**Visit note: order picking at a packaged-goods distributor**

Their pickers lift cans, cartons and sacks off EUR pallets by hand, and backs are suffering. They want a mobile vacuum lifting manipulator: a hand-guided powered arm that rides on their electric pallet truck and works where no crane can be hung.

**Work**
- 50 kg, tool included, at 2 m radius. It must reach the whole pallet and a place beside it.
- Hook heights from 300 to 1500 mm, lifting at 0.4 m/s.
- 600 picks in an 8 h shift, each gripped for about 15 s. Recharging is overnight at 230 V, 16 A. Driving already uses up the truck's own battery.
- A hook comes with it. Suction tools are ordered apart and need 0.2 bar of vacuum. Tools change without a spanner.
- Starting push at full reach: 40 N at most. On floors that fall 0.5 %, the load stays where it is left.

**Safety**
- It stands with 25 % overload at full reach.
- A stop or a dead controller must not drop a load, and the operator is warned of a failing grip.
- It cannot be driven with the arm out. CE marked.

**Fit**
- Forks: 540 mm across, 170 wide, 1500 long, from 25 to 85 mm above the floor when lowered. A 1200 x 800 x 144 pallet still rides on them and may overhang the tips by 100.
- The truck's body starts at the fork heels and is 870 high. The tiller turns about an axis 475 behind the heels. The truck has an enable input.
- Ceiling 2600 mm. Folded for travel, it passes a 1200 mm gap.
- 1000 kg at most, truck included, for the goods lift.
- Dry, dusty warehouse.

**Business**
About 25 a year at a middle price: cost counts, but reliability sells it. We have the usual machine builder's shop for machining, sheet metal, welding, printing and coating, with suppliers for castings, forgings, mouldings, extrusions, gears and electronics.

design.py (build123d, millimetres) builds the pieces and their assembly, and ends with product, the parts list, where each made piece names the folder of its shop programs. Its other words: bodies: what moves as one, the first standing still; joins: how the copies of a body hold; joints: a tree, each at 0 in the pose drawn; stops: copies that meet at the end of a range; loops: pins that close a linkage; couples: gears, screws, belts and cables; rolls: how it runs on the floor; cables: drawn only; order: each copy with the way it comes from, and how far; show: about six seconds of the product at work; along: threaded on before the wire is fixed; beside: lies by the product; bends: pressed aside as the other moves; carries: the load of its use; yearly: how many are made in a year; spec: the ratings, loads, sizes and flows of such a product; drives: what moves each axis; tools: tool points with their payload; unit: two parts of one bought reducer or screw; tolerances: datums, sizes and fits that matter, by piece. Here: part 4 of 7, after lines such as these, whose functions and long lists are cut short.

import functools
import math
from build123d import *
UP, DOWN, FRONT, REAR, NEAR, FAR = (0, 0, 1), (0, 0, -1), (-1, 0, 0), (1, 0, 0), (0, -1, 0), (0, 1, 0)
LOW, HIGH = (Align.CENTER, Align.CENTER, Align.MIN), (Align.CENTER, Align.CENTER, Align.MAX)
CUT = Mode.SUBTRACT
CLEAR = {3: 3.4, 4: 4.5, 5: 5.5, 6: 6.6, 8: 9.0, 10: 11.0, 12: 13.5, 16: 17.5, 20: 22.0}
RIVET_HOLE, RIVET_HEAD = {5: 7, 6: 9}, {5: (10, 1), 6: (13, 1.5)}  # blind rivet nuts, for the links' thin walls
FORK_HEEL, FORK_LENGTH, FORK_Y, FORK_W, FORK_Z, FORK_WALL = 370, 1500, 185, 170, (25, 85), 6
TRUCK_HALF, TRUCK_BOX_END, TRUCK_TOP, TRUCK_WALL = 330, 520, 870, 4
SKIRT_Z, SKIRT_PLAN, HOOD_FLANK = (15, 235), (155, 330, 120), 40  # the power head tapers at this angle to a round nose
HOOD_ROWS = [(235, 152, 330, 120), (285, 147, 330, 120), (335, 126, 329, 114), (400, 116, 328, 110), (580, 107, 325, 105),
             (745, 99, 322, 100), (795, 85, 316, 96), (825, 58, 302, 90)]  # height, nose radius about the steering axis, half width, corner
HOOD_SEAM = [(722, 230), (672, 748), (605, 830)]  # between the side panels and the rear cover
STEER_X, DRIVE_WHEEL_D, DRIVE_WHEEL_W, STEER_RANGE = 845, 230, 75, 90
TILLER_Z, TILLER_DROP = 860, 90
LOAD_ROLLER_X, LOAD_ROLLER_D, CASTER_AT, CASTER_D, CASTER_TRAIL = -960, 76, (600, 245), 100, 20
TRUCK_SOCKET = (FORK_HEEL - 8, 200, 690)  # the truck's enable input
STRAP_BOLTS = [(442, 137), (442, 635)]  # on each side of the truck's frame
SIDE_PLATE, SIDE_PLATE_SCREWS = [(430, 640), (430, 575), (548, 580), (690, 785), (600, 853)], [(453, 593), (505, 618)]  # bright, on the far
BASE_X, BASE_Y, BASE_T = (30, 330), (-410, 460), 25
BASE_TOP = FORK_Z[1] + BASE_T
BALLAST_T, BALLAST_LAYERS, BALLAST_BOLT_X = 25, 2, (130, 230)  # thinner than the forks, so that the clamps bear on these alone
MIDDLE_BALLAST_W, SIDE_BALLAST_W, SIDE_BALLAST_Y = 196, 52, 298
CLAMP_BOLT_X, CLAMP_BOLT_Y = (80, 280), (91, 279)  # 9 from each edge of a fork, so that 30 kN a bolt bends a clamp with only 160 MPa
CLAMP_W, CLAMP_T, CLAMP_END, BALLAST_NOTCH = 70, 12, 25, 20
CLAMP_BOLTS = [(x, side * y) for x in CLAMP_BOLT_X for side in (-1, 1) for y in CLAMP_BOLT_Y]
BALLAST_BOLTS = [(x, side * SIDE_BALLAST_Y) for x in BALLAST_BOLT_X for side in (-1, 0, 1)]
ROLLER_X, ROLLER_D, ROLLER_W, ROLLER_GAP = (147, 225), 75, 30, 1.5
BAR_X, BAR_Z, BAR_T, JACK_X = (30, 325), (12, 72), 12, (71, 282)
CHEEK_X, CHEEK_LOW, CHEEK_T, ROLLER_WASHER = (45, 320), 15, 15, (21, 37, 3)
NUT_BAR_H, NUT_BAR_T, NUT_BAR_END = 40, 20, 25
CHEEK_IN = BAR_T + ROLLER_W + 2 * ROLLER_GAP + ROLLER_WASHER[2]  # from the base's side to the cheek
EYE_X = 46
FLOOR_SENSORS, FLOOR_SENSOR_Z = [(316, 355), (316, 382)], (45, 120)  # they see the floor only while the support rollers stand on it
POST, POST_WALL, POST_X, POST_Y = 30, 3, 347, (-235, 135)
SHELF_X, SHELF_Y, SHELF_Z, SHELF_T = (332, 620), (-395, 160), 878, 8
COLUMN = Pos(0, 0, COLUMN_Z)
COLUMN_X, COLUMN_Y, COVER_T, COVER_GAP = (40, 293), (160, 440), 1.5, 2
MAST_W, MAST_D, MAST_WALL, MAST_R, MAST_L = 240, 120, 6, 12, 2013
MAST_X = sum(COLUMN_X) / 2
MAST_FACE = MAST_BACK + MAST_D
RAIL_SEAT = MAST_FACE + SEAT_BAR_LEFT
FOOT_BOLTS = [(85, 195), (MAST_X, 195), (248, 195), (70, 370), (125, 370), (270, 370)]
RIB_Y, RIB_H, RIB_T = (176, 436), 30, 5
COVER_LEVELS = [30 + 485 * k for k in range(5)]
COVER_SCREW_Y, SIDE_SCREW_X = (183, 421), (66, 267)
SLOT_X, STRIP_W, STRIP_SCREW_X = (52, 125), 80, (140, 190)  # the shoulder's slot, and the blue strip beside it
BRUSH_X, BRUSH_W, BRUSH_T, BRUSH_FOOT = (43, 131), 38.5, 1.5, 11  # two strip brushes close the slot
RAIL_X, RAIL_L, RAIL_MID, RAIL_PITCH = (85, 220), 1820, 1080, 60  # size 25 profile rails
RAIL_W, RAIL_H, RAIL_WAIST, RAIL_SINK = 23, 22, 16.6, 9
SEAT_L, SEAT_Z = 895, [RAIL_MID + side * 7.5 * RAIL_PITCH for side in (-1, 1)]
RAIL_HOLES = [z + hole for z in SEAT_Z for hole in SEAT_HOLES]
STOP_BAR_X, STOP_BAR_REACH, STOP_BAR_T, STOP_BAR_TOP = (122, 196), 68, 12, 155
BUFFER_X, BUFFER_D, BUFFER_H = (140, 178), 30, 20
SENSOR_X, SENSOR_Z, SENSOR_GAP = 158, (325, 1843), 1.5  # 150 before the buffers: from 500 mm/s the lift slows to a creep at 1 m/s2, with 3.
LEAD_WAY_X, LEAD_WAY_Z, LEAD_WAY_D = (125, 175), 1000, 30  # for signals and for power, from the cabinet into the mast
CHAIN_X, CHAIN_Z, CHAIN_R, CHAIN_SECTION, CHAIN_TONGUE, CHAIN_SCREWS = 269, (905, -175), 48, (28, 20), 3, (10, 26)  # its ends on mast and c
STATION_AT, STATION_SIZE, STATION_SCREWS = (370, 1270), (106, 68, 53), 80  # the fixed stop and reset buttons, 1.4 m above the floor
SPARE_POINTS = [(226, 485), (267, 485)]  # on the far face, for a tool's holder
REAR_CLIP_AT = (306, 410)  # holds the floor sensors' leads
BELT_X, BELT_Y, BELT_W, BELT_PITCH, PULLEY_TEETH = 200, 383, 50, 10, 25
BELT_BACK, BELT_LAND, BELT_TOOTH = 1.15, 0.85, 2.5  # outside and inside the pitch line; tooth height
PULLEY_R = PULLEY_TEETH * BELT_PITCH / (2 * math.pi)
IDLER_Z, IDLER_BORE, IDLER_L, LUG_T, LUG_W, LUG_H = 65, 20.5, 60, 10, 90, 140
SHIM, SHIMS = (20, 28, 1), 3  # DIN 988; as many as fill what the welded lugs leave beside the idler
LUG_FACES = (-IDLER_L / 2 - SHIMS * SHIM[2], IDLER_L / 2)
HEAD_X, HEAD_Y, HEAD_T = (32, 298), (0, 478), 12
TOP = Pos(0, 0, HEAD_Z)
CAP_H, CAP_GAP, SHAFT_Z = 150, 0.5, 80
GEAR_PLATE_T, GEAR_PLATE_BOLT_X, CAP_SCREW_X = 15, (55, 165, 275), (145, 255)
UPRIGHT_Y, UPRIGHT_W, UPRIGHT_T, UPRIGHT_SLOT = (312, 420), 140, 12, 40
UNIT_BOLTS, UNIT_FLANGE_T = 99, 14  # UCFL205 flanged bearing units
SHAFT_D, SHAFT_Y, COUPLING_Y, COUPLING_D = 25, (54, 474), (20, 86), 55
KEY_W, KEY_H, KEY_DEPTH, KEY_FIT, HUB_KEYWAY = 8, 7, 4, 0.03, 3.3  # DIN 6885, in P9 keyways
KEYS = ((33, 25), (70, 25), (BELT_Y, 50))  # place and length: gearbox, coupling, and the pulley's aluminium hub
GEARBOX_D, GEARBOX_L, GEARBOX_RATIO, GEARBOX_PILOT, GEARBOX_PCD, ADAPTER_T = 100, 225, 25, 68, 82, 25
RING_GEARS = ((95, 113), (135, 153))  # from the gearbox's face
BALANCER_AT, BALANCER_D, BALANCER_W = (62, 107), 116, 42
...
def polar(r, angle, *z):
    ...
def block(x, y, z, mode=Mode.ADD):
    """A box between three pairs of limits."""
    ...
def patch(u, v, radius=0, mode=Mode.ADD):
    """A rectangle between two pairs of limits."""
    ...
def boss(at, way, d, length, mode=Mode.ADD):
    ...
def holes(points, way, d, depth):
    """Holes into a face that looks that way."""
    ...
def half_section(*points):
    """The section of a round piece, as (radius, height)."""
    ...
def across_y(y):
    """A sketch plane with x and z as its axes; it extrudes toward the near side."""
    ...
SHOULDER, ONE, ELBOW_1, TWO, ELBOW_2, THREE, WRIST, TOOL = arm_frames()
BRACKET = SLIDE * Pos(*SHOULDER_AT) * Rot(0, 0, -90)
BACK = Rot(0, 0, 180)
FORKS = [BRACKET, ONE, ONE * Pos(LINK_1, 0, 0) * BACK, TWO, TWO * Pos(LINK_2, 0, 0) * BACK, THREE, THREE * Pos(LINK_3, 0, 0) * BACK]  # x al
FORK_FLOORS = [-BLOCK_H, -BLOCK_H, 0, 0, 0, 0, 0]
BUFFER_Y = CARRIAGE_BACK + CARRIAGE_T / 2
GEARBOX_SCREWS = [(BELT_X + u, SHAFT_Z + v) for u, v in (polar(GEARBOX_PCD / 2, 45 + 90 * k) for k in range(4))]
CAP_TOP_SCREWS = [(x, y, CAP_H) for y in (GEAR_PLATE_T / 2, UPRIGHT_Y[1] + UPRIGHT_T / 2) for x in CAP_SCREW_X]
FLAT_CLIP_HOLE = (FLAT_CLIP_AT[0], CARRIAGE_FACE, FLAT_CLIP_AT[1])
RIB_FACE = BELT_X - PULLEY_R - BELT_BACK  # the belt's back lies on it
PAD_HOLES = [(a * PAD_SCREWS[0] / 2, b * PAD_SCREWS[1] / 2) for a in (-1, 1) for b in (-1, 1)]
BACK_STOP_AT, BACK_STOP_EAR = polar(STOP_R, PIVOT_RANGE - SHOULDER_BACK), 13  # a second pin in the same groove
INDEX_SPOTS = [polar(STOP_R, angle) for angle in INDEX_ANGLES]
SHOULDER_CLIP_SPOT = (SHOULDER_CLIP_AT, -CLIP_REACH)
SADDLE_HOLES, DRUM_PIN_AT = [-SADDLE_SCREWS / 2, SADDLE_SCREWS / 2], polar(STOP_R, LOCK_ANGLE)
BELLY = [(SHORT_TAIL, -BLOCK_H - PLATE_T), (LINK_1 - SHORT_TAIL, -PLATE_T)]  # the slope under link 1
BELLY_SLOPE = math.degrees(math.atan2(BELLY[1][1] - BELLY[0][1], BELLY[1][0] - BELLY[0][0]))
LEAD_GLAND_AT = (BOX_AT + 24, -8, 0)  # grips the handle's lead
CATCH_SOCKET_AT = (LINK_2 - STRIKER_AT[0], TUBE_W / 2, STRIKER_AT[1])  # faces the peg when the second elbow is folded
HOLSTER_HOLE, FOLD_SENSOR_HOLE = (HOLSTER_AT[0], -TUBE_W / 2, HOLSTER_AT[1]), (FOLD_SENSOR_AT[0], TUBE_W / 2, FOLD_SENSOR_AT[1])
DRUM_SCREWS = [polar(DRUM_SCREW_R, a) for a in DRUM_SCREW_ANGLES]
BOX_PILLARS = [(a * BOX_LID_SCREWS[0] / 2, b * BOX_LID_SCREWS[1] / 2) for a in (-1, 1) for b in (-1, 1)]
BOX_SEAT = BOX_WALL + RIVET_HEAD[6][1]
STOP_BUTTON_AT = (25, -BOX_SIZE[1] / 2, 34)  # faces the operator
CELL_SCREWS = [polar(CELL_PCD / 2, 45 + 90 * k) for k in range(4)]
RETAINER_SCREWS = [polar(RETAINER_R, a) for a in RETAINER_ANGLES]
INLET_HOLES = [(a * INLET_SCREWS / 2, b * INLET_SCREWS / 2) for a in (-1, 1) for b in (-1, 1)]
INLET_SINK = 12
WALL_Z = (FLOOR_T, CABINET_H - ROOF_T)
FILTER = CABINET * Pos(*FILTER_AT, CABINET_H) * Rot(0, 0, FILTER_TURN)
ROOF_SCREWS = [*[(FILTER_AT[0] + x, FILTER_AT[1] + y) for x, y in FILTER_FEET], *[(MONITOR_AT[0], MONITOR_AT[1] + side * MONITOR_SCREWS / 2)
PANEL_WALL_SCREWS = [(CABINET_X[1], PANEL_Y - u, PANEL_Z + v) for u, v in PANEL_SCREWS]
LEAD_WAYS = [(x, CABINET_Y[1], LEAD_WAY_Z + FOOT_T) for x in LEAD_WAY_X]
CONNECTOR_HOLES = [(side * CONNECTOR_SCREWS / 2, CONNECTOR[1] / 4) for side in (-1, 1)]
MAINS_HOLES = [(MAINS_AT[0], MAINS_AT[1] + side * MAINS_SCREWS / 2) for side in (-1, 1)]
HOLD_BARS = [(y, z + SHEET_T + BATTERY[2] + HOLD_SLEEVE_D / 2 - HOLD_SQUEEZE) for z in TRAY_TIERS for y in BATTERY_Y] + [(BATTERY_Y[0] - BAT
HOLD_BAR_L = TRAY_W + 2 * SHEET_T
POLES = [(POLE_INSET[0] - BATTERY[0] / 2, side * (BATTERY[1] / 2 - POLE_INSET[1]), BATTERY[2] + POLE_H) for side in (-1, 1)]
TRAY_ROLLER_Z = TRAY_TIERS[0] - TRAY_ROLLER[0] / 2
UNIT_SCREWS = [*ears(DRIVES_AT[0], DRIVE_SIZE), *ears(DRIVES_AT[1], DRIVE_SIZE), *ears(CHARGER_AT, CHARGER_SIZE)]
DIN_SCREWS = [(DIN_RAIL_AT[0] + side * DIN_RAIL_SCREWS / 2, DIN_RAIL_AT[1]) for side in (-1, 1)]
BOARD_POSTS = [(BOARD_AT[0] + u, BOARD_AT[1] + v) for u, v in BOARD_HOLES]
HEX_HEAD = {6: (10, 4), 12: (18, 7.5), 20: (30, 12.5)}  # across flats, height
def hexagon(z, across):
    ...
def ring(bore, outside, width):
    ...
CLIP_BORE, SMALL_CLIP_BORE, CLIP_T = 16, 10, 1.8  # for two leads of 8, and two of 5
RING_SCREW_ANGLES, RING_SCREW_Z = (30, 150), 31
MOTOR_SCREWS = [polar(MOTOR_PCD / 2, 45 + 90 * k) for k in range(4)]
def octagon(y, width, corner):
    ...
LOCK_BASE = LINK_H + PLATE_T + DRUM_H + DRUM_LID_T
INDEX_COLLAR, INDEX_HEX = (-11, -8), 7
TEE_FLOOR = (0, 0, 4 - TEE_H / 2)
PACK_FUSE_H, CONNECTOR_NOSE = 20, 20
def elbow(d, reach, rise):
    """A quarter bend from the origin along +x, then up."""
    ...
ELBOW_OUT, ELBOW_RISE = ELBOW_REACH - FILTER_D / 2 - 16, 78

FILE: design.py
def make_brass_elbow():
    with BuildPart() as fitting:
        add(elbow(40, ELBOW_OUT, ELBOW_RISE - BARB_L))
        boss((0, 0, 0), FRONT, 33, 12)
        holes([(0, 0, 0)], REAR, 28, 12)
        boss((ELBOW_OUT, 0, ELBOW_RISE), DOWN, BARB_D, BARB_L)
        holes([(ELBOW_OUT, 0, ELBOW_RISE)], UP, 30, BARB_L)
    return fitting.part


VALVE_L = 90


def make_release_valve():
    """Screws into the filter's outlet at z = 0."""
    with BuildPart() as valve:
        Cylinder(16.5, 12, align=HIGH)
        Box(50, 50, 55, align=LOW)
        Cylinder(BARB_D / 2, VALVE_L, align=LOW)
        block((-16, 16), (-62, -25), (10, 45))  # coil
        Cylinder(14, 2 * VALVE_L, mode=CUT)
    return valve.part


def make_hose_cuff():
    """The hose's end, stretched over a barb from z = 0."""
    return ring(BARB_D - 0.8, HOSE_D, CUFF_L)


def make_hose_clip():
    r = HOSE_D / 2 - 0.3
    with BuildPart() as clip:
        Cylinder(r + 1, 9, align=LOW)
        boss((r + 4, -10, 4.5), FAR, 8, 20)  # the worm's housing
        Cylinder(r, 9, align=LOW, mode=CUT)
    return clip.part


def saddle_loop(grow):
    """Taut round the hose, and the saddle's tongue on its +y side."""
    r, (x, y) = HOSE_D / 2 + grow, (SADDLE_TONGUE[1] / 2 + grow, HOSE_D / 2 + SADDLE_T + grow)
    u, v = polar(r, math.degrees(math.atan2(y, x) - math.acos(r / math.hypot(x, y))))
    with BuildSketch() as loop:
        Circle(r)
        Polygon((u, v), (x, y), (-x, y), (-u, v), align=None)
    return loop.sketch


def make_saddle_clip():
    with BuildPart() as clip:
        extrude(saddle_loop(0.7), amount=4.5, both=True, dir=UP)
        boss((-HOSE_D / 2 - 4, -10, 0), FAR, 8, 20)  # the worm's housing
        extrude(saddle_loop(0), amount=4.5, both=True, dir=UP, mode=CUT)
    return clip.part


def make_vacuum_switch():
    with BuildPart() as switch:
        Box(*SWITCH_SIZE, align=LOW)
        fillet(switch.edges().filter_by(Axis.Z), 4)
        boss((SWITCH_SIZE[0] / 2, -8, 12), REAR, 10, 6)  # for the sensing tube
        holes([(0, 0, 0)], DOWN, 6, 12)
    return switch.part


def make_vacuum_alarm():
    with BuildPart() as alarm:
        Box(*ALARM_SIZE, align=LOW)
        fillet(alarm.edges().filter_by(Axis.Z), 4)
        boss((0, -ALARM_SIZE[1] / 2, 18), NEAR, 10, 6)  # for the sensing tube
        holes([(ALARM_SIZE[0] / 2, 0, 18)], REAR, 24, 3)  # the horn
        holes([(0, 0, 0)], DOWN, 6, 12)
    return alarm.part


def make_battery_monitor():
    with BuildPart() as monitor:
        Box(*MONITOR_SIZE, align=LOW)
        fillet(monitor.edges().filter_by(Axis.Z), 6)
        chamfer(monitor.edges().group_by(Axis.Z)[-1], 2)
        holes([(0, side * MONITOR_SCREWS / 2, 0) for side in (-1, 1)], DOWN, 6, 12)
    return monitor.part


BLOWER_FOOT_Z = SHELF_Z + SHELF_T + BUFFER_H - BLOWER_AT[2]
BLOWER_PORT_Y = (-50, 300)  # outlet on the near side, inlet on the far side


def make_blower_case():
    """Side channel blower, along y from its cover's face."""
    r, foot = BLOWER_D / 2, BLOWER_FOOT_Z
    with BuildPart() as case:
        boss((0, 0, 0), FAR, BLOWER_D, BLOWER_W)
        fillet(case.edges().filter_by(GeomType.CIRCLE), 32)
        boss((0, BLOWER_W / 2 - 5, 0), FAR, BLOWER_D + 8, 10)  # the joint between cover and housing
        for angle in (30, 90, 150):
            x, z = polar(r + 4, angle)
            boss((x, BLOWER_W / 2 - 14, z), FAR, 22, 28)
        with BuildSketch(across_y(0)):  # pockets between the cover's ribs
            Circle(100)
            Circle(72, mode=CUT)
            with PolarLocations(86, 18):
                Rectangle(34, 5, mode=CUT)
            Circle(62)
            Circle(40, mode=CUT)
        extrude(amount=-14, mode=CUT)
        boss((0, 0, 0), NEAR, 70, 6)
        for side in (-1, 1):  # the two silencer pots are its feet
            boss((side * BLOWER_PORTS, 20, BLOWER_PORT_Z), FAR, 72, BLOWER_PORT_Y[1] - 20)
        block((-BLOWER_PORTS, BLOWER_PORTS), (-2, 60), (BLOWER_PORT_Z - 8, BLOWER_PORT_Z + 36))
        extrude(Pos(BLOWER_PORTS, 0, BLOWER_PORT_Z) * octagon(24, 74, 16), amount=24 - BLOWER_PORT_Y[0])
        block((-BLOWER_STANCE - 14, BLOWER_STANCE + 14), (120, 290), (foot, foot + 5))
        holes([(x - BLOWER_AT[0], y - BLOWER_AT[1], foot + 5) for x, y in BLOWER_FEET], UP, CLEAR[8], 5)
        boss((0, 22, 0), FAR, BLOWER_D - 28, BLOWER_W - 44, CUT)  # the impeller's room
        holes([(BLOWER_PORTS, BLOWER_PORT_Y[0], BLOWER_PORT_Z)], NEAR, 42, 100)
        holes([(-BLOWER_PORTS, BLOWER_PORT_Y[1], BLOWER_PORT_Z)], FAR, INLET_BORE, BLOWER_PORT_Y[1] - 30)
        holes([(-BLOWER_PORTS, BLOWER_PORT_Y[1], BLOWER_PORT_Z)], FAR, 42, 20)
    return case.part


def make_blower_motor():
    with BuildPart() as motor:
        with BuildSketch(across_y(BLOWER_W)):
            Circle(62)
            with PolarLocations(64, 20):
                Rectangle(14, 3)
        extrude(amount=-160)
        boss((0, BLOWER_W + 160, 0), FAR, 140, 60)  # fan cowl
        block((-40, 40), (BLOWER_W + 30, BLOWER_W + 120), (55, 105))  # terminal box
    return motor.part


def make_relief_valve():
    """On a tee that screws into the blower's inlet at z = 0; it lets cooling air in when the line is shut."""
    with BuildPart() as valve:
        revolve(half_section((0, -14), (21, -14), (21, 0), (27, 0), (27, RELIEF_L), (0, RELIEF_L)), Axis.Z)
        boss((0, 0, 42), REAR, 46, 95)
        holes([(95, 0, 42)], REAR, 30, 20)
        holes([(0, 0, RELIEF_L)], UP, INLET_BORE, RELIEF_L + 14)
        holes([(0, 0, RELIEF_L)], UP, 42, 20)
    return valve.part


def make_check_valve():
    """Screws into the tee at z = 0, and ends in a barb; its flap is left out"""
    bore, barb, body = INLET_BORE / 2, BARB_D / 2, CHECK_L - BARB_L - 2
    with BuildPart() as valve:
        revolve(half_section((bore, -14), (21, -14), (21, 0), (29, 0), (29, body), (barb, body), (barb, CHECK_L - 4), (barb - 1.5, CHECK_L), (bore, CHECK_L)), Axis.Z)
    return valve.part


SILENCER_OUT = BLOWER_AT[1] + BLOWER_PORT_Y[0] - SILENCER_Y
SILENCER_RISE = SILENCER_Z - BLOWER_AT[2] - BLOWER_PORT_Z - 10


def make_exhaust_elbow():
    with BuildPart() as fitting:
        add(elbow(66, SILENCER_OUT, SILENCER_RISE))
        boss((0, 0, 0), FRONT, 42, 14)
        boss((0, 0, 0), REAR, 60, 4)
        holes([(4, 0, 0)], REAR, 36, 18)
    return fitting.part


def make_silencer():
    r, top = SILENCER_D / 2, SILENCER_L + 10
    with BuildPart() as silencer:
        revolve(half_section((22, -10), (28, -10), (28, 10), (r - 4, 10), (r, 14), (r, top - 4), (r - 4, top), (22, top), (22, top + 38), (19, top + 38), (19, top - 2), (r - 2, top - 6),
                             (r - 2, 16), (22, 12)), Axis.Z)
    return silencer.part


# ================================================================ The truck, bought whole; its fork lift stays lowered and is left inside it
AXLE_D, STEER_STOP_R, KINGPIN_D, BRIDGE_Z = 20, 75, 30, (240, 260)


def make_truck_chassis():
    tip, w, t = FORK_HEEL - FORK_LENGTH, FORK_W / 2, FORK_WALL
    with BuildPart() as chassis:
        with BuildSketch(Plane.XY.offset(FORK_Z[0])) as plan:
            with Locations((0, -FORK_Y), (0, FORK_Y)):
                Polygon((tip, -25), (tip + 110, -w), (FORK_HEEL, -w), (FORK_HEEL, w), (tip + 110, w), (tip, 25), align=None)
            fillet(plan.vertices().filter_by(lambda v: v.X < 0), 20)
        extrude(amount=FORK_Z[1] - FORK_Z[0])
        for y in (-FORK_Y, FORK_Y):
            block((tip + 110, FORK_HEEL), (y - w + t, y + w - t), (FORK_Z[0], FORK_Z[1] - t), CUT)
            boss((LOAD_ROLLER_X, y - w + t, LOAD_ROLLER_D / 2), FAR, AXLE_D, FORK_W - 2 * t)
            for side in (-1, 1):
                boss((LOAD_ROLLER_X, y + side * 41, LOAD_ROLLER_D / 2), (0, side, 0), 25, w - t - 41)
        with BuildSketch(Plane.XY.offset(FORK_Z[0] + 5)):  # battery box
            patch((FORK_HEEL, TRUCK_BOX_END), (-TRUCK_HALF + 6, TRUCK_HALF - 6), 10)
        extrude(amount=TRUCK_TOP - FORK_Z[0] - 20)
        extrude(hood_plan(BRIDGE_Z[0], *HOOD_ROWS[1][1:], 14), amount=BRIDGE_Z[1] - BRIDGE_Z[0])  # the bridge over the wheels
        boss(TRUCK_SOCKET, REAR, 20, FORK_HEEL - TRUCK_SOCKET[0])
        block((FORK_HEEL + 8, TRUCK_BOX_END - 8), (-TRUCK_HALF + 14, TRUCK_HALF - 14), (FORK_Z[1], TRUCK_TOP - 23), CUT)
        holes([(TRUCK_BOX_END, 0, 700)], REAR, 80, 8)  # for its battery's leads
        for side in (-1, 1):  # the frame's side straps
            block((415, 465), (side * (TRUCK_HALF - 6), side * TRUCK_HALF), (FORK_Z[1], TRUCK_TOP))
        holes([(STEER_X, 0, BRIDGE_Z[1])], UP, 120.1, 20)
        holes([(CASTER_AT[0], side * CASTER_AT[1], BRIDGE_Z[1]) for side in (-1, 1)], UP, KINGPIN_D + 0.1, 20)
        with BuildSketch(Plane.XY.offset(BRIDGE_Z[0])):  # the steering stop runs here
            SlotArc(CenterArc((STEER_X, 0), STEER_STOP_R, 180 - STEER_RANGE, 2 * STEER_RANGE), 10.1)
        extrude(amount=8, mode=CUT)
    return chassis.part


def make_truck_bolt():
    """Only its head and washer"""
    with BuildPart() as bolt:
        Cylinder(15, 2, align=LOW)
        extrude(hexagon(0, 24), amount=8)
    return bolt.part


def make_truck_caster_fork():
    """About its kingpin."""
    r, (low, high) = KINGPIN_D / 2, BRIDGE_Z
    with BuildPart() as fork:
        revolve(half_section((0, 108), (47, 108), (47, 118), (20, 118), (20, low - 10), (32, low - 10), (32, low - 0.1), (r, low - 0.1), (r, high + 0.1), (22, high + 0.1),
                             (22, high + 8), (0, high + 8)), Axis.Z)
        for leg in (-1, 1):
            block((CASTER_TRAIL - 25, CASTER_TRAIL + 18), (leg * 21, leg * 27), (CASTER_D / 2 - 18, 110))
        boss((CASTER_TRAIL, -21, CASTER_D / 2), FAR, AXLE_D, 42)
    return fork.part


def make_truck_side_plate():
    y = TRUCK_HALF + 12
    with BuildPart() as plate:
        with BuildSketch(across_y(y)) as outline:
            Polygon(*SIDE_PLATE[::-1], align=None)
            fillet(outline.vertices(), 12)
            with Locations((580, 745)):
                SlotOverall(150, 45, rotation=52, mode=CUT)
        extrude(amount=3)
        for (x, z), wall in zip(SIDE_PLATE_SCREWS, (TRUCK_HALF, TRUCK_HALF - 6)):  # spacers and screw heads
            boss((x, wall, z), FAR, 14, y + 4 - wall)
    return plate.part


def hood_plan(z, nose, half, corner, inset=0):
    flank, front, y = math.radians(HOOD_FLANK), TRUCK_BOX_END - inset, half - inset
    tip = STEER_X + (nose - inset) / math.cos(flank)
    with BuildSketch(Plane.XY.offset(z)) as plan:
        Polygon((front, -y), (tip - y * math.tan(flank), -y), (tip, 0), (tip - y * math.tan(flank), y), (front, y), align=None)
        fillet(plan.vertices().group_by(Axis.X)[1], corner - inset)
        fillet(plan.vertices().group_by(Axis.X)[-1], nose - inset)
    return plan.sketch


@functools.cache
def truck_hood():
    """The skin of the power head, above its skirt."""
    with BuildPart() as hood:
        loft([hood_plan(*row) for row in HOOD_ROWS])
        loft([hood_plan(z - TRUCK_WALL * (z > 800) - (z < 250), *rest, 2 * TRUCK_WALL) for z, *rest in HOOD_ROWS], mode=CUT)
        holes([(STEER_X, 0, TRUCK_TOP)], UP, 56, 100)
    return hood.part


def behind_seam():
    end = STEER_X + SKIRT_PLAN[0] + 20
    with BuildSketch(Plane.XZ) as region:
        Polygon(*HOOD_SEAM, (end, HOOD_SEAM[-1][1]), (end, HOOD_SEAM[0][1]), align=None)
    return region.sketch


def make_truck_side_panels():
    with BuildPart() as panels:
        add(truck_hood())
        extrude(behind_seam(), amount=TRUCK_HALF + 10, both=True, mode=CUT)
    return panels.part


def make_truck_rear_cover():
    with BuildPart() as cover:
        add(truck_hood())
        extrude(behind_seam(), amount=TRUCK_HALF + 10, both=True, mode=Mode.INTERSECT)
    return cover.part


def make_truck_skirt():
    with BuildPart() as skirt:
        extrude(hood_plan(SKIRT_Z[0], *SKIRT_PLAN), amount=SKIRT_Z[1] - SKIRT_Z[0])
        extrude(hood_plan(SKIRT_Z[0], *SKIRT_PLAN, 8), amount=SKIRT_Z[1] - SKIRT_Z[0], mode=CUT)
        with BuildSketch(Plane.XZ):  # it lifts toward the forks
            Polygon((TRUCK_BOX_END, SKIRT_Z[0]), (610, SKIRT_Z[0]), (560, 45), (TRUCK_BOX_END, 110), align=None)
        extrude(amount=TRUCK_HALF, both=True, mode=CUT)
    return skirt.part


def make_truck_battery():
    with BuildPart() as battery:
        block((FORK_HEEL + 10, TRUCK_BOX_END - 10), (-300, 300), (FORK_Z[1], 480))
    return battery.part


def make_truck_drive_unit():
    """Gearbox, upright motor, steering column and the tiller's lugs; about the steering axis."""
    axle, bridge = DRIVE_WHEEL_D / 2, BRIDGE_Z[0]
    with BuildPart() as unit:
        boss((0, DRIVE_WHEEL_W / 2 + 1, axle), FAR, 130, 50)
        block((-45, 45), (DRIVE_WHEEL_W / 2 + 1, DRIVE_WHEEL_W / 2 + 46), (axle, bridge - 2))
        boss((0, -DRIVE_WHEEL_W / 2 - 1, axle), FAR, 40, DRIVE_WHEEL_W + 2)
        boss((0, -DRIVE_WHEEL_W / 2 - 1, axle), NEAR, 70, 6)
        revolve(half_section((0, bridge - 7), (85, bridge - 7), (85, bridge - 0.1), (60, bridge - 0.1), (60, bridge + 20.1), (70, bridge + 20.1), (70, 500), (25, 520), (25, 832), (0, 832)), Axis.Z)
        boss((-STEER_STOP_R, 0, bridge - 1), UP, 10, 8)
        for side in (-1, 1):
            block((-45, 20), (side * 20.5, side * 30), (828, TILLER_Z + 16))
        block((-45, -26), (-25, 25), (828, TILLER_Z + 16))
        boss((0, -25, TILLER_Z), FAR, AXLE_D, 50)
    return unit.part


def truck_wheel(d, width, axle):
    with BuildPart() as wheel:
        boss((0, -width / 2, 0), FAR, d, width)
        fillet(wheel.edges().filter_by(GeomType.CIRCLE), 3)
        holes([(0, width / 2, 0)], FAR, axle + 0.08, width)
    return wheel.part


TILLER_POD = (285, 415)


def make_truck_tiller():
    """Along z from its pivot."""
    with BuildPart() as tiller:
        boss((0, -20, 0), FAR, 44, 40)
        with BuildSketch():
            RectangleRounded(36, 40, 8)
        extrude(amount=TILLER_POD[0])
        for side in (-1, 1):
            with BuildLine(Plane.YZ) as loop:
                FilletPolyline((0, 245), (side * 120, 275), (side * 190, 365), (side * 110, 392), (side * 50, 392), radius=32)
            with BuildSketch(Plane(loop.line @ 0, z_dir=loop.line % 0)):
                Circle(14)
            sweep(path=loop.line)
        block((-40, 40), (-56, 56), (TILLER_POD[0], TILLER_POD[1]), CUT)
        block((-18, 18), (-20, 20), (TILLER_POD[0] - 50, TILLER_POD[0]))
        holes([(0, 20, 0)], FAR, AXLE_D + 0.08, 40)
    return tiller.part


def make_truck_tiller_pod():
    with BuildPart() as pod:
        block((-40, 40), (-56, 56), TILLER_POD)
        fillet(pod.edges().filter_by(Axis.Y), 24)
    return pod.part


def make_truck_belly_button():
    with BuildPart() as button:
        with BuildSketch(Plane.XZ):
            patch((-48, 48), (TILLER_POD[1] - 40, TILLER_POD[1] + 14), 26)
            patch((-40, 40), (TILLER_POD[0], TILLER_POD[1]), 24, CUT)
            patch((-50, 50), (TILLER_POD[0], TILLER_POD[1] - 22), 0, CUT)
        extrude(amount=50, both=True)
    return button.part


def make_support_roller():
    with BuildPart() as roller:
        add(truck_wheel(ROLLER_D, ROLLER_W, 30))
        holes([(0, 4, 0)], FAR, 38, 8)
    return roller.part


def make_roller_sleeve():
    """The inner ring of a support roller."""
    with BuildPart() as sleeve:
        boss((0, -ROLLER_W / 2 - ROLLER_GAP, 0), FAR, 30, ROLLER_W + 2 * ROLLER_GAP)
        boss((0, -3.9, 0), FAR, 37.9, 7.8)
        holes([(0, ROLLER_W, 0)], FAR, 20.2, 2 * ROLLER_W)
    return sleeve.part


# ================================================================ What it works on
def make_pallet():
    length, width, height = PALLET
    runners = [(-width / 2, 100 - width / 2), (-72.5, 72.5), (width / 2 - 100, width / 2)]
    rows = [(-length, 145 - length), (-length / 2 - 72.5, 72.5 - length / 2), (-145, 0)]
    with BuildPart() as pallet:
        for y in runners:
            block((-length, 0), y, (0, 22))
            for x in rows:
                block(x, y, (22, 100))
        for x in rows:
            block(x, (-width / 2, width / 2), (100, height - 22))
        for y, board in ((-327.5, 145), (-164, 100), (0, 145), (164, 100), (327.5, 145)):
            block((-length, 0), (y - board / 2, y + board / 2), (height - 22, height))
    return pallet.part


CAN_BAR, CAN_CAP_X = 24, -72


def make_jerrycan():
    """Hangs by its handle, which runs along x through the origin."""
    depth, width, height = CAN
    top = CAN_BAR / 2
    with BuildPart() as can:
        with Locations((0, 0, top - 2)):
            Box(depth, width, height, align=HIGH)
        fillet(can.edges(), 36)
        with BuildSketch(Plane.YZ.offset(-depth / 2)):
            with Locations((0, 0)):
                RectangleRounded(96, 96, 12)
        extrude(amount=depth - 45, mode=CUT)
        boss((-35, 0, 0), REAR, CAN_BAR, depth / 2)
        block((-39, -25), (-10, 10), (-50, 4))
    return can.part


def make_can_cap():
    with BuildPart() as cap:
        Cylinder(32, 30, align=LOW)
        fillet(cap.edges().group_by(Axis.Z)[-1], 3)
    return cap.part


# ================================================================ Where the copies stand
FLIP, SIDES = Rot(0, 180, 0), (-1, 1)


def facing(at, way, x_dir=REAR):
    return Location(Plane(at, x_dir, way))


def seats(frame, points, way):
    return [frame * seat(p, way) for p in points]


def on_mast(x, z, y=RAIL_SEAT):
    return facing((x, y, z), FAR, UP)


def at_pivots(upper, lower=None):
    """At each pivot, one copy so far above the block's top and one turned over, so far below its underside."""
    ends = [(fork * Pos(0, 0, LINK_H - BLOCK_GAP + upper), fork * Pos(0, 0, floor + BLOCK_GAP - (lower or upper)) * FLIP) for fork, floor in zip(FORKS, FORK_FLOORS)]
    return [at for pair in ends for at in pair]


CAP_SEAT = BLOCK_GAP + PLATE_T
PLATE_TOP = LINK_H + PLATE_T
SHAFT_TOP = PLATE_TOP - CAP_SLEEVE + CAP_SOCKET
LIFT_SHAFT = TOP * Pos(BELT_X, 0, SHAFT_Z)
KEY_SEATS = [LIFT_SHAFT * Pos(0, y, SHAFT_D / 2 - KEY_DEPTH) * Rot(0, 0, 90) for y, _ in KEYS]
MOTOR = LIFT_SHAFT * Pos(0, -GEARBOX_L, 0)
IDLER = COLUMN * Pos(BELT_X, BELT_Y, IDLER_Z)
BALANCER = TOP * facing((BALANCER_AT[0], 0, BALANCER_AT[1]), NEAR)
UNITS = [LIFT_SHAFT * facing((0, UPRIGHT_Y[0], 0), NEAR), LIFT_SHAFT * facing((0, UPRIGHT_Y[1] + UPRIGHT_T, 0), FAR)]
PADS = [SLIDE * facing((BELT_X - PULLEY_R + BELT_LAND, BELT_Y, z), REAR, way) for z, way in zip(PAD_Z, (DOWN, UP))]
RAILS = [COLUMN * on_mast(x, RAIL_MID) for x in RAIL_X]
DRUM = ONE * Pos(0, 0, PLATE_TOP)
TOGGLE = ONE * Pos(*DRUM_PIN_AT, LOCK_BASE)
LEVER = TOGGLE * Pos(0, 0, LOCK_PIVOT_H)
SLOPE = ONE * Pos(BELLY[0][0], 0, BELLY[0][1]) * Rot(0, -BELLY_SLOPE, 0)
CATCH = TWO * seat((CATCH_AT[0], TUBE_W / 2, CATCH_AT[1]), FAR)
SADDLES = [ONE * Pos(SADDLE_AT[0], 0, PLATE_TOP) * BACK, TWO * Pos(SADDLE_AT[1], 0, LINK_H + RIVET_HEAD[6][1])]
CLIP_SEATS = [link * Pos(s, y, 0) * FLIP for link, s, y in zip((SLOPE, TWO, THREE), CLIP_AT, (CLIP_REACH, TUBE_CLIP_Y, TUBE_CLIP_Y))]
CLIPS = [CLIP_SEATS[0], *[at * Pos(0, 0, RIVET_HEAD[5][1]) for at in CLIP_SEATS[1:]], BRACKET * Pos(*SHOULDER_CLIP_SPOT, -BLOCK_H - PLATE_T) * FLIP * BACK]
FLAT_CLIP = SLIDE * facing(FLAT_CLIP_HOLE, FAR)
BRANCHES = [SLIDE * Pos(SHOULDER_AT[0], 475, -150) * Rot(0, 0, 90) * Rot(0, 30, 0), *[clip * Pos(x, -CLIP_REACH - 2, CLIP_BORE / 2 + 1) * FLIP for clip, x in zip(CLIPS, (BAND_L, -BAND_L))]]
WRAPS = [ONE * Pos(42, 5, -227) * Rot(0, 0, -35), TWO * Pos(625, -60, -245) * Rot(0, 0, -45) * Rot(0, -40, 0)]
TIES = [TOP * Pos(*at) * Rot(slope, 0, 90) * Rot(roll, 0, 0) for at, slope, roll in LEAD_TIES]
CORD = Pos(BALANCER_AT[0] + CORD_OUT[0], -CORD_OUT[1], 0)
CORD_MOUTH = BALANCER * Pos(CORD_OUT[0], -BALANCER_D / 2 - 6, CORD_OUT[1])
SLING = CORD * Pos(0, 0, SLING_Z) * Rot(0, 0, SLING_TURN)
SNAP_HOOK = SLING * Pos(0, 0, HANGER_H - 0.4)  # its bow lies on both edges of the eye
SADDLE_HOSES = [saddle * Pos(0, SADDLE_W / 2 - SADDLE_T - HOSE_D / 2, SADDLE_HOSE_Z) for saddle in SADDLES]
SADDLE_CLIP_X = (SADDLE_L + SADDLE_TONGUE[0]) / 2
CHAIN_ENDS = [COLUMN * facing((CHAIN_X, MAST_FACE, CHAIN_Z[0]), FAR, DOWN), SLIDE * facing((CHAIN_X, LEAD_ARM_FACE, CHAIN_Z[1]), FAR, DOWN)]
REAR_CLIP = COLUMN * facing((COLUMN_X[1], *REAR_CLIP_AT), REAR, UP)
STATION = COLUMN * facing((COLUMN_X[1], *STATION_AT), REAR, UP)
BLOCKS = [SHOULDER * Pos(0, 0, BLOCK_GAP - BLOCK_H), *[frame * Pos(0, 0, BLOCK_GAP) for frame in (SHOULDER, ELBOW_1, ELBOW_2, WRIST)]]
LOBES = [*[at * end for at in BLOCKS[:-1] for end in (Pos(), Pos(BLOCK_PITCH, 0, 0) * BACK)], BLOCKS[-1]]
FRICTION_PADS = [lobe * facing((-CONE_SPACER_D / 2, 0, BLOCK_H / 2), FRONT, UP) for lobe in LOBES]
INDEXES = [FORKS[k] * Pos(*p, FORK_FLOORS[k] - PLATE_T) * FLIP for k, p in zip(INDEX_FORKS, INDEX_SPOTS)]
STOP_PIN_SEATS = at_pivots(CAP_SEAT - STOP_PIN_L)
FRICTION_SPRINGS = [pad * Pos(0, 0, FRICTION_PAD_L) for pad in FRICTION_PADS]
FOLD_SENSOR = THREE * seat(FOLD_SENSOR_HOLE, FAR) * Pos(0, 0, FOLD_GAP - FOLD_SENSOR_GAP)
LOWER_CAP_SEATS = at_pivots(CAP_SEAT + CAP_FLOAT)[1::2]
CATCH_SOCKET, HOLSTER = THREE * seat(CATCH_SOCKET_AT, FAR), THREE * facing(HOLSTER_HOLE, NEAR)
ON_RIVET = Pos(0, 0, RIVET_HEAD[6][1])
STRIKER = TWO * seat((STRIKER_AT[0], TUBE_W / 2, STRIKER_AT[1]), FAR)
LEAD_GLAND = THREE * Pos(*LEAD_GLAND_AT) * FLIP
BOX = THREE * Pos(BOX_AT, 0, LINK_H)
BUTTON = BOX * facing(STOP_BUTTON_AT, NEAR, UP)
CELL = TOOL * Pos(0, 0, BLOCK_GAP)
SWIVEL = TOOL * Pos(0, 0, SWIVEL_Z)
INLET = SWIVEL * Pos(-SWIVEL_FLAT, 0, INLET_Z) * Rot(0, -90, 0)
TEES = [SWIVEL * Pos(-SWIVEL_FLAT - HANDLEBAR_AT, 0, INLET_Z) * turn * Pos(0, GRIP_SPAN / 2, 0) for turn in (BACK, Pos())]
SPINDLE = Pos(TOOL.position) * Pos(0, 0, TOOL_FACE) * Rot(0, 0, CAN_TURN - 90)
JERRYCAN = SPINDLE * Pos(0, 0, CAN_BAR / 2 - SHANK_L - HOOK_DROP - HOOK_R) * Rot(0, 0, 90)
HANDLE = Pos(*HANDLE_AT)
ENABLING_SWITCH = HANDLE * facing((0, HANDLE_D / 2, ENABLE_Z), FAR)
ISOLATOR = CABINET * facing((CABINET_X[1] - SHEET_T, *ISOLATOR_AT), REAR, UP)
BLOWER = Pos(*BLOWER_AT)

EXHAUST = BLOWER * facing((BLOWER_PORTS, BLOWER_PORT_Y[0], BLOWER_PORT_Z), UP, NEAR)
BRASS_ELBOW = FILTER * Pos(FILTER_D / 2 + 16, 0, FILTER_PORT_Z)
VALVE = FILTER * Rot(0, 0, FILTER_OUTLET) * facing((FILTER_D / 2 + 16, 0, FILTER_PORT_Z), REAR, NEAR)
STEER = Pos(STEER_X, 0, 0)
TILLER = STEER * Pos(0, 0, TILLER_Z)
KINGPINS = [Pos(CASTER_AT[0], side * CASTER_AT[1], 0) for side in SIDES]
RELIEF = BLOWER * facing((-BLOWER_PORTS, BLOWER_PORT_Y[1], BLOWER_PORT_Z), FAR)
BASE_SIDES = list(zip(BASE_Y, SIDES))
CLAMP_LOW = FORK_Z[0] - CLAMP_T
BALLAST_LEVELS = [FORK_Z[1] - BALLAST_T * (k + 1) for k in range(BALLAST_LAYERS)]
SIDE_NUTS = [*POST_SCREWS, *FLANGE_SCREWS, *DECK_SCREWS, LATCH_SCREW]
SHELF_TOP = SHELF_Z + SHELF_T
PACK_CONNECTOR = CABINET * Pos(TRAY_X, CONNECTOR_Y, DECK_Z)
BATTERIES = [CABINET * Pos(TRAY_X, y, z + SHEET_T) for z in TRAY_TIERS for y in BATTERY_Y]
PACK_FUSES = [BATTERIES[2] * Pos(*POLES[0]), BATTERIES[0] * Pos(*POLES[0]) * Rot(0, 0, -90)]  # on the pack's plus, and between the tiers
TRAY_TRACK = TRAY_W / 2 + SHEET_T + TRAY_PLAY
BARBS = [INLET * Pos(0, 0, INLET_L + BARB_L), VALVE * Pos(0, 0, VALVE_L), RELIEF * Pos(0, 0, RELIEF_L + CHECK_L) * Rot(0, 0, -90),
         BRASS_ELBOW * Pos(ELBOW_OUT, 0, ELBOW_RISE)]  # their tips

AT = {
    # truck and base
    "Truck load roller": [Pos(LOAD_ROLLER_X, side * FORK_Y, LOAD_ROLLER_D / 2) for side in SIDES],
    "Truck caster fork": KINGPINS,
    "Truck bolt": [facing((x, side * TRUCK_HALF, z), (0, side, 0)) for side in SIDES for x, z in STRAP_BOLTS],
    "Truck caster": [pin * Pos(CASTER_TRAIL, 0, CASTER_D / 2) for pin in KINGPINS],
    "Base cheek": [Pos(0, y - side * (CHEEK_IN + CHEEK_T / 2), 0) for y, side in BASE_SIDES],
    "Roller bar": [Pos(0, y - side * BAR_T / 2, 0) for y, side in BASE_SIDES],
    "Nut bar": [Pos(0, y - side * (CHEEK_IN + CHEEK_T + NUT_BAR_T / 2), ROLLER_D / 2) for y, side in BASE_SIDES],
    "Support roller": [Pos(x, y - side * (BAR_T + ROLLER_GAP + ROLLER_W / 2), ROLLER_D / 2) for y, side in BASE_SIDES for x in ROLLER_X],
    "Roller washer": [facing((x, y - side * CHEEK_IN, ROLLER_D / 2), (0, side, 0)) for y, side in BASE_SIDES for x in ROLLER_X],
    "Roller bolt": [facing((x, y, ROLLER_D / 2), (0, side, 0)) for y, side in BASE_SIDES for x in ROLLER_X],
    "Jack lock nut": [Pos(x, y - side * BAR_T / 2, BAR_Z[1]) for y, side in BASE_SIDES for x in JACK_X],
    "Jack screw": [Pos(x, y - side * BAR_T / 2, FORK_Z[1] - HEX_HEAD[6][1]) for y, side in BASE_SIDES for x in JACK_X],
    "Middle ballast": [Pos(0, 0, z) for z in BALLAST_LEVELS],
    "Side ballast": [Pos(0, side * SIDE_BALLAST_Y, z) for z in BALLAST_LEVELS for side in SIDES],
    "Ballast bolt": [Pos(*p, BALLAST_LEVELS[-1]) * FLIP for p in BALLAST_BOLTS],
    "Eye bolt": [facing((EYE_X, y, BASE_TOP - BASE_T / 2), (0, side, 0)) for y, side in BASE_SIDES],
    "Fork clamp": [Pos(x, side * sum(CLAMP_BOLT_Y) / 2, CLAMP_LOW) for x in CLAMP_BOLT_X for side in SIDES],
    "Clamp bolt": [Pos(*p, CLAMP_LOW) * FLIP for p in CLAMP_BOLTS],
    "Blower post": [Pos(POST_X, y, BASE_TOP) for y in POST_Y],
    "Floor sensor": [Pos(*p, BASE_TOP) for p in FLOOR_SENSORS],
    # column
    "Foot bolt": [Pos(*p, FORK_Z[1]) * FLIP for p in FOOT_BOLTS],
    "Cover rib": [COLUMN * Pos(x, 0, z) for x in (MAST_X - MAST_W / 2 - RIB_T, MAST_X + MAST_W / 2) for z in COVER_LEVELS],
    "Idler lug": [COLUMN * Pos(BELT_X, BELT_Y + face + side * LUG_T / 2, 0) for face, side in zip(LUG_FACES, SIDES)],
    "Idler shim": [IDLER * facing((0, LUG_FACES[0] + k * SHIM[2], 0), FAR) for k in range(SHIMS)],
    "Bearing upright": [TOP * Pos(BELT_X, y, 0) for y in UPRIGHT_Y],
    "Rail seat": [COLUMN * on_mast(x, z, MAST_FACE) for x in RAIL_X for z in SEAT_Z],
    "Rail": RAILS,
    "Rail screw": [rail * Pos(z - RAIL_MID, 0, RAIL_H - RAIL_SINK) for rail in RAILS for z in RAIL_HOLES],
    "End buffer": [*seats(COLUMN, [(x, BUFFER_Y, STOP_BAR_TOP) for x in BUFFER_X], UP), *seats(COLUMN, [(x, BUFFER_Y, MAST_L) for x in BUFFER_X], DOWN)],
    "Limit sensor": [COLUMN * facing((SENSOR_X, CARRIAGE_BACK - SENSOR_GAP, z), FAR) for z in SENSOR_Z],
    "Front cover screw": seats(COLUMN, [(COLUMN_X[0], y, z) for y in COVER_SCREW_Y for z in COVER_LEVELS], FRONT),
    "Side cover screw": seats(COLUMN, [(x, COLUMN_Y[0], z) for x in SIDE_SCREW_X for z in COVER_LEVELS], NEAR),
    "Rear cover screw": seats(COLUMN, [(COLUMN_X[1], y, z) for y in COVER_SCREW_Y for z in COVER_LEVELS], REAR),
    "Strip nut": seats(COLUMN, [(x, COLUMN_Y[1] - COVER_T, z) for x in STRIP_SCREW_X for z in COVER_LEVELS], NEAR),
    "Strip screw": seats(COLUMN, [(x, COLUMN_Y[1] + COVER_T, z) for x in STRIP_SCREW_X for z in COVER_LEVELS], FAR),
    "Spare nut": seats(COLUMN, [(x, COLUMN_Y[1] - COVER_T, z) for x, z in SPARE_POINTS], NEAR),
    "Spare washer": seats(COLUMN, [(x, COLUMN_Y[1], z) for x, z in SPARE_POINTS], FAR),
    "Slot brush": [COLUMN * Pos(x, COLUMN_Y[1] - COVER_T - BRUSH_T / 2, 0) * turn for x, turn in zip(BRUSH_X, (Pos(), BACK))],
    "Chain end": CHAIN_ENDS,
    "Chain screw": [end * Pos(-x, 0, CHAIN_TONGUE) for end in CHAIN_ENDS for x in CHAIN_SCREWS],
    "Station screw": [STATION * Pos(side * STATION_SCREWS / 2, 0, -COVER_T) * FLIP for side in SIDES],
    # lift drive
    "Bearing unit housing": UNITS,
    "Bearing unit washer": [unit * Pos(side * UNIT_BOLTS / 2, 0, UNIT_FLANGE_T) for unit in UNITS for side in SIDES],
    "Ring set screw": [unit * seat(polar(SHAFT_D / 2 + 6, angle, RING_SCREW_Z), polar(1, angle, 0)) for unit in UNITS for angle in RING_SCREW_ANGLES],
    "Shaft key": KEY_SEATS[:2],
    "Gearbox ring gear": [LIFT_SHAFT * Pos(0, -start, 0) for start, _ in RING_GEARS],
    "Gearbox plate screw": seats(TOP, [(x, GEAR_PLATE_T / 2, -HEAD_T) for x in GEAR_PLATE_BOLT_X], DOWN),
    "Gearbox screw": seats(TOP, [(x, GEAR_PLATE_T, z) for x, z in GEARBOX_SCREWS], FAR),
    "Motor screw": seats(MOTOR, [(x, ADAPTER_T, z) for x, z in MOTOR_SCREWS], FAR),
    "Head cap screw": seats(TOP, CAP_TOP_SCREWS, UP),
    "Head plate screw": seats(TOP, [(*p, -HEAD_T) for p in HEAD_PLUGS], DOWN),
    "Lead tie": TIES,
    # carriage
    "Rail block": [SLIDE * on_mast(x, z) for x in RAIL_X for z in GUIDE_ROWS],
    "Rail block screw": seats(SLIDE, [(x, CARRIAGE_FACE, z) for x, z in GUIDE_SCREWS], FAR),
    "Shoulder web": [BRACKET * Pos(0, side * (LINK_W - WEB_T) / 2, 0) for side in SIDES],
    "Belt clamp": PADS,
    "Belt clamp screw": seats(SLIDE, [(RIB_FACE - CLAMP_RIB_T, BELT_Y + y, level + z) for level in PAD_Z for y, z in PAD_HOLES], FRONT),
    "Tension screw": [pad * seat((-PAD_L / 2, *PAD_DRAW), FRONT) for pad in PADS],
    # links and pivots
    "Link 1 side": [ONE * Pos(0, side * (LINK_W - WEB_T) / 2, 0) for side in SIDES],
    "Upper fork plate": [fork * Pos(0, 0, LINK_H) for fork in FORKS[3:]],
    "Lower fork plate": [fork * Pos(0, 0, -PLATE_T) for fork in FORKS[4:]],
    "Tube end": [fork * Pos(LINK_START, 0, LINK_H / 2) for fork in FORKS[3:]],
    "Pivot block": BLOCKS[:-1],
    "Shoulder pilot": [SHOULDER * Pos(x, 0, BLOCK_GAP) for x in (0, BLOCK_PITCH)],
    "Pivot outer ring": at_pivots(-SEAT_DEPTH),
    "Pivot seal": [at * FLIP for at in at_pivots(0)],
    "Inner seal": at_pivots(-SEAT_DEPTH - SEAL_T),
    "Shoulder shaft": [fork * Pos(0, 0, SHAFT_TOP) for fork in FORKS[:2]],
    "Elbow shaft": [fork * Pos(0, 0, SHAFT_TOP) for fork in FORKS[2:]],
    "Shoulder spacer": at_pivots(-SEAT_DEPTH)[:4:2],
    "Elbow spacer": at_pivots(-SEAT_DEPTH)[4::2],
    "Friction pad": FRICTION_PADS,
    "Heavy friction spring": FRICTION_SPRINGS[:6],
    "Medium friction spring": FRICTION_SPRINGS[6:8],
    "Light friction spring": FRICTION_SPRINGS[8:],
    "Friction screw": [spring * Pos(0, 0, FRICTION_SPRING[2] + FRICTION_SCREW_L) for spring in FRICTION_SPRINGS],
    "Index plunger body": INDEXES,
    "Index plunger pin": INDEXES,
    "Index plunger sensor": [at * Pos(0, 0, INDEX_HEX) for at in INDEXES],
    "Stop pin": [*[at * Pos(side * STOP_R, 0, 0) for at, side in zip(STOP_PIN_SEATS, (1, -1) * len(FORKS))],
                 *[at * Pos(side * BACK_STOP_AT[0], BACK_STOP_AT[1], 0) for at, side in zip(STOP_PIN_SEATS, (1, -1))]],
    "Upper cap": [fork * Pos(0, 0, PLATE_TOP) for fork in (FORKS[0], *FORKS[2:])],
    "Small preload cap": [LOWER_CAP_SEATS[k] for k in INDEX_FORKS],
    "Preload cap": [at for k, at in enumerate(LOWER_CAP_SEATS) if k not in INDEX_FORKS],
    "Pivot screw with thread lock": at_pivots(CAP_SEAT + CAP_FLANGE, CAP_SEAT + CAP_FLOAT + CAP_FLANGE),
    "Cap screw": [fork * Pos(*p, PLATE_TOP + CAP_FLANGE) for fork in FORKS for p in CAP_SCREWS],
    "Drum lid screw": [DRUM * Pos(*p, DRUM_H + DRUM_LID_T) for p in DRUM_SCREWS],
    "Hose saddle": SADDLES,
    "Saddle screw with thread lock": [saddle * Pos(x, 0, SADDLE_T) for saddle in SADDLES for x in SADDLE_HOLES],
    "Saddle clip": [at * Pos(side * SADDLE_CLIP_X, 0, 0) * Rot(0, 90, 0) for at, side in zip(SADDLE_HOSES, SIDES)],
    "Cable clip": CLIPS,
    "Lead branch": BRANCHES,
    "Lead wrap": WRAPS,
    "Junction block": [BOX * Pos(*p, BOX_WALL) for p in JUNCTION_AT],
    "Small rivet nut": CLIP_SEATS[1:],
    "Rivet nut": [STRIKER, *[TWO * Pos(SADDLE_AT[1] + x, 0, LINK_H) for x in SADDLE_HOLES], *[BOX * Pos(side * BOX_SCREWS / 2, 0, 0) for side in SIDES], CATCH_SOCKET, HOLSTER],
    "Clip screw": [clip * Pos(0, 0, CLIP_T) for clip in (*CLIPS, FLAT_CLIP)],
    "Box washer": [BOX * Pos(side * BOX_SCREWS / 2, 0, BOX_SEAT) for side in SIDES],
    "Box screw": [BOX * Pos(side * BOX_SCREWS / 2, 0, BOX_SEAT + 1.6) for side in SIDES],
    "Box lid screw": [BOX * Pos(*p, BOX_SIZE[2] + BOX_LID_T) for p in BOX_PILLARS],
    # head
    "Bracket screw": seats(WRIST, [(*p, BLOCK_GAP - BRACKET_T) for p in TONGUE_SCREWS], DOWN),
    "Cell screw": [CELL * Pos(*p, CELL_H) for p in CELL_SCREWS],
    "Retainer screw": seats(SWIVEL, [(*p, -RETAINER_T) for p in RETAINER_SCREWS], DOWN),
    "Inlet screw": [INLET * Pos(*p, INLET_L - INLET_SINK) for p in INLET_HOLES],
    "Handlebar": [INLET * facing((0, side * HANDLEBAR_SEAT, HANDLEBAR_AT), (0, side, 0), UP) for side in SIDES],
    "Handlebar screw with thread lock": [INLET * Pos(0, side * HANDLEBAR_SCREW, INLET_L) for side in SIDES],
    "Lead gland": [HANDLE * seat((-HANDLE_D / 2, 0, HANDLE_LEAD_Z), FRONT), LEAD_GLAND],
    "Tee clamp": TEES,
    "Tee screw": [tee * Pos(*TEE_FLOOR) for tee in TEES],
    "Grip post": [tee * Pos(0, 0, 8 - TEE_H / 2) for tee in TEES],
    "Grip": [tee * Pos(0, 0, TEE_H / 2 + 4) for tee in TEES],
    # cabinet
    "Floor screw": seats(CABINET, [(*p, FLOOR_T) for p in FLOOR_SCREWS], UP),
    "Tray guide": [CABINET * Pos(TRAY_X + side * (TRAY_TRACK + TRAY_GUIDE[0] / 2), 0, 0) for side in SIDES],
    "Tray roller": [CABINET * seat((TRAY_X + side * TRAY_TRACK, y, TRAY_ROLLER_Z), (-side, 0, 0)) for side in SIDES for y in TRAY_ROLLER_Y],
    "Tray roller nut": [CABINET * seat((TRAY_X + side * (TRAY_TRACK + TRAY_GUIDE[0]), y, TRAY_ROLLER_Z), (side, 0, 0)) for side in SIDES for y in TRAY_ROLLER_Y],
    "Tray stop screw": seats(CABINET, [(*p, FLOOR_T + TRAY_STOP[2]) for p in TRAY_STOP_SCREWS], UP),
    "Front nut": seats(CABINET, [(CARCASS_X + SHEET_T, y, z) for y, z in FRONT_SCREWS], REAR),
    "Side nut": seats(CABINET, [(x, CARCASS_Y + SHEET_T, z) for x, z in SIDE_NUTS], FAR),
    "Door nut": seats(CABINET, [(x, CARCASS_Y + SHEET_T, z) for x, z in DOOR_SCREWS], FAR),
    "Cabinet front screw": seats(CABINET, [(CABINET_X[0], y, z) for y, z in FRONT_SCREWS], FRONT),
    "Cabinet side screw": seats(CABINET, [(x, CABINET_Y[0], z) for x, z in SIDE_NUTS[:-1]], NEAR),
    "Fitting screw": seats(CABINET, [(x, CABINET_Y[0], z) for x, z in (*TIE_SCREWS, *MAINS_HOLES)], NEAR),
    "Door screw": seats(CABINET, [(x, CABINET_Y[0], z) for x, z in DOOR_SCREWS], NEAR),
    "Tie mount": [CABINET * facing((x, CARCASS_Y, z), FAR) for x, z in TIE_SCREWS],
    "Tray side": [CABINET * Pos(TRAY_X + side * (TRAY_W / 2 + 1.5 * SHEET_T), 0, 0) for side in SIDES],
    "Battery": BATTERIES,
    "Hold bar": seats(CABINET, [(TRAY_X, *p) for p in HOLD_BARS], REAR),
    "Hold sleeve": seats(CABINET, [(TRAY_X - BATTERY[0] / 2, *p) for p in HOLD_BARS[:-1]], REAR),
    "Hold bar screw": [CABINET * seat((TRAY_X + side * (HOLD_BAR_L / 2 + SHEET_T), *p), (side, 0, 0)) for side in SIDES for p in HOLD_BARS],
    "Pack fuse": PACK_FUSES,
    "Fuse screw": [fuse * Pos(0, 0, PACK_FUSE_H) for fuse in PACK_FUSES],
    "Pole screw": [BATTERIES[k] * Pos(*POLES[end]) for k, end in ((0, 1), (1, 0), (1, 1), (2, 1), (3, 0), (3, 1))],
    "Socket screw": [PACK_CONNECTOR * Pos(*p, SHEET_T) for p in CONNECTOR_HOLES],
    "Earth stud": [CABINET * facing((CABINET_X[1] - SHEET_T, *EARTH_STUDS[0]), FRONT, FAR), CABINET * facing((EARTH_STUDS[1][0], CARCASS_Y, EARTH_STUDS[1][1]), FAR, UP)],
    "Large grommet": [CABINET * Pos(*DECK_WAY, DECK_Z + SHEET_T), *seats(CABINET, LEAD_WAYS, FAR)],
    "Mast grommet": seats(COLUMN, [(x, COLUMN_Y[0], LEAD_WAY_Z) for x in LEAD_WAY_X], NEAR),
    "Roof grommet": [CABINET * Pos(*ROOF_WAY, CABINET_H)],
    "Wall grommet": [CABINET * seat((CABINET_X[1], *BLOWER_WAY), REAR), CABINET * seat((SIDE_WAY[0], CABINET_Y[1], SIDE_WAY[1]), FAR)],
    "Roof screw": seats(CABINET, [(*p, WALL_Z[1]) for p in ROOF_SCREWS], DOWN),
    # electrics and vacuum set
    "Panel spacer": [PANEL * Pos(*p, -PANEL_T - PANEL_SPACER) for p in PANEL_SCREWS],
    "Spacer screw": seats(CABINET, PANEL_WALL_SCREWS, REAR),
    "Panel screw": [PANEL * Pos(*p, 0) for p in PANEL_SCREWS],
    "Unit nut": [PANEL * Pos(*p, -PANEL_T) * FLIP for p in UNIT_SCREWS + DIN_SCREWS],
    "Unit screw with thread lock": [*[PANEL * Pos(*p, 2) for p in UNIT_SCREWS], *[PANEL * Pos(*p, 1) for p in DIN_SCREWS]],
    "Board standoff": [PANEL * Pos(*p, -PANEL_T) for p in BOARD_POSTS],
    "Board screw": [PANEL * Pos(*p, BOARD_SPACER - PANEL_T + BOARD_T) for p in BOARD_POSTS],
    "Filter clip": [FILTER * Rot(0, 0, angle) for angle in (190, 315, 120)],
    "Hose cuff": [tip * Pos(0, 0, -CUFF_L) for tip in BARBS],
    "Hose clip": [tip * Pos(0, 0, 8 - CUFF_L) for tip in BARBS],
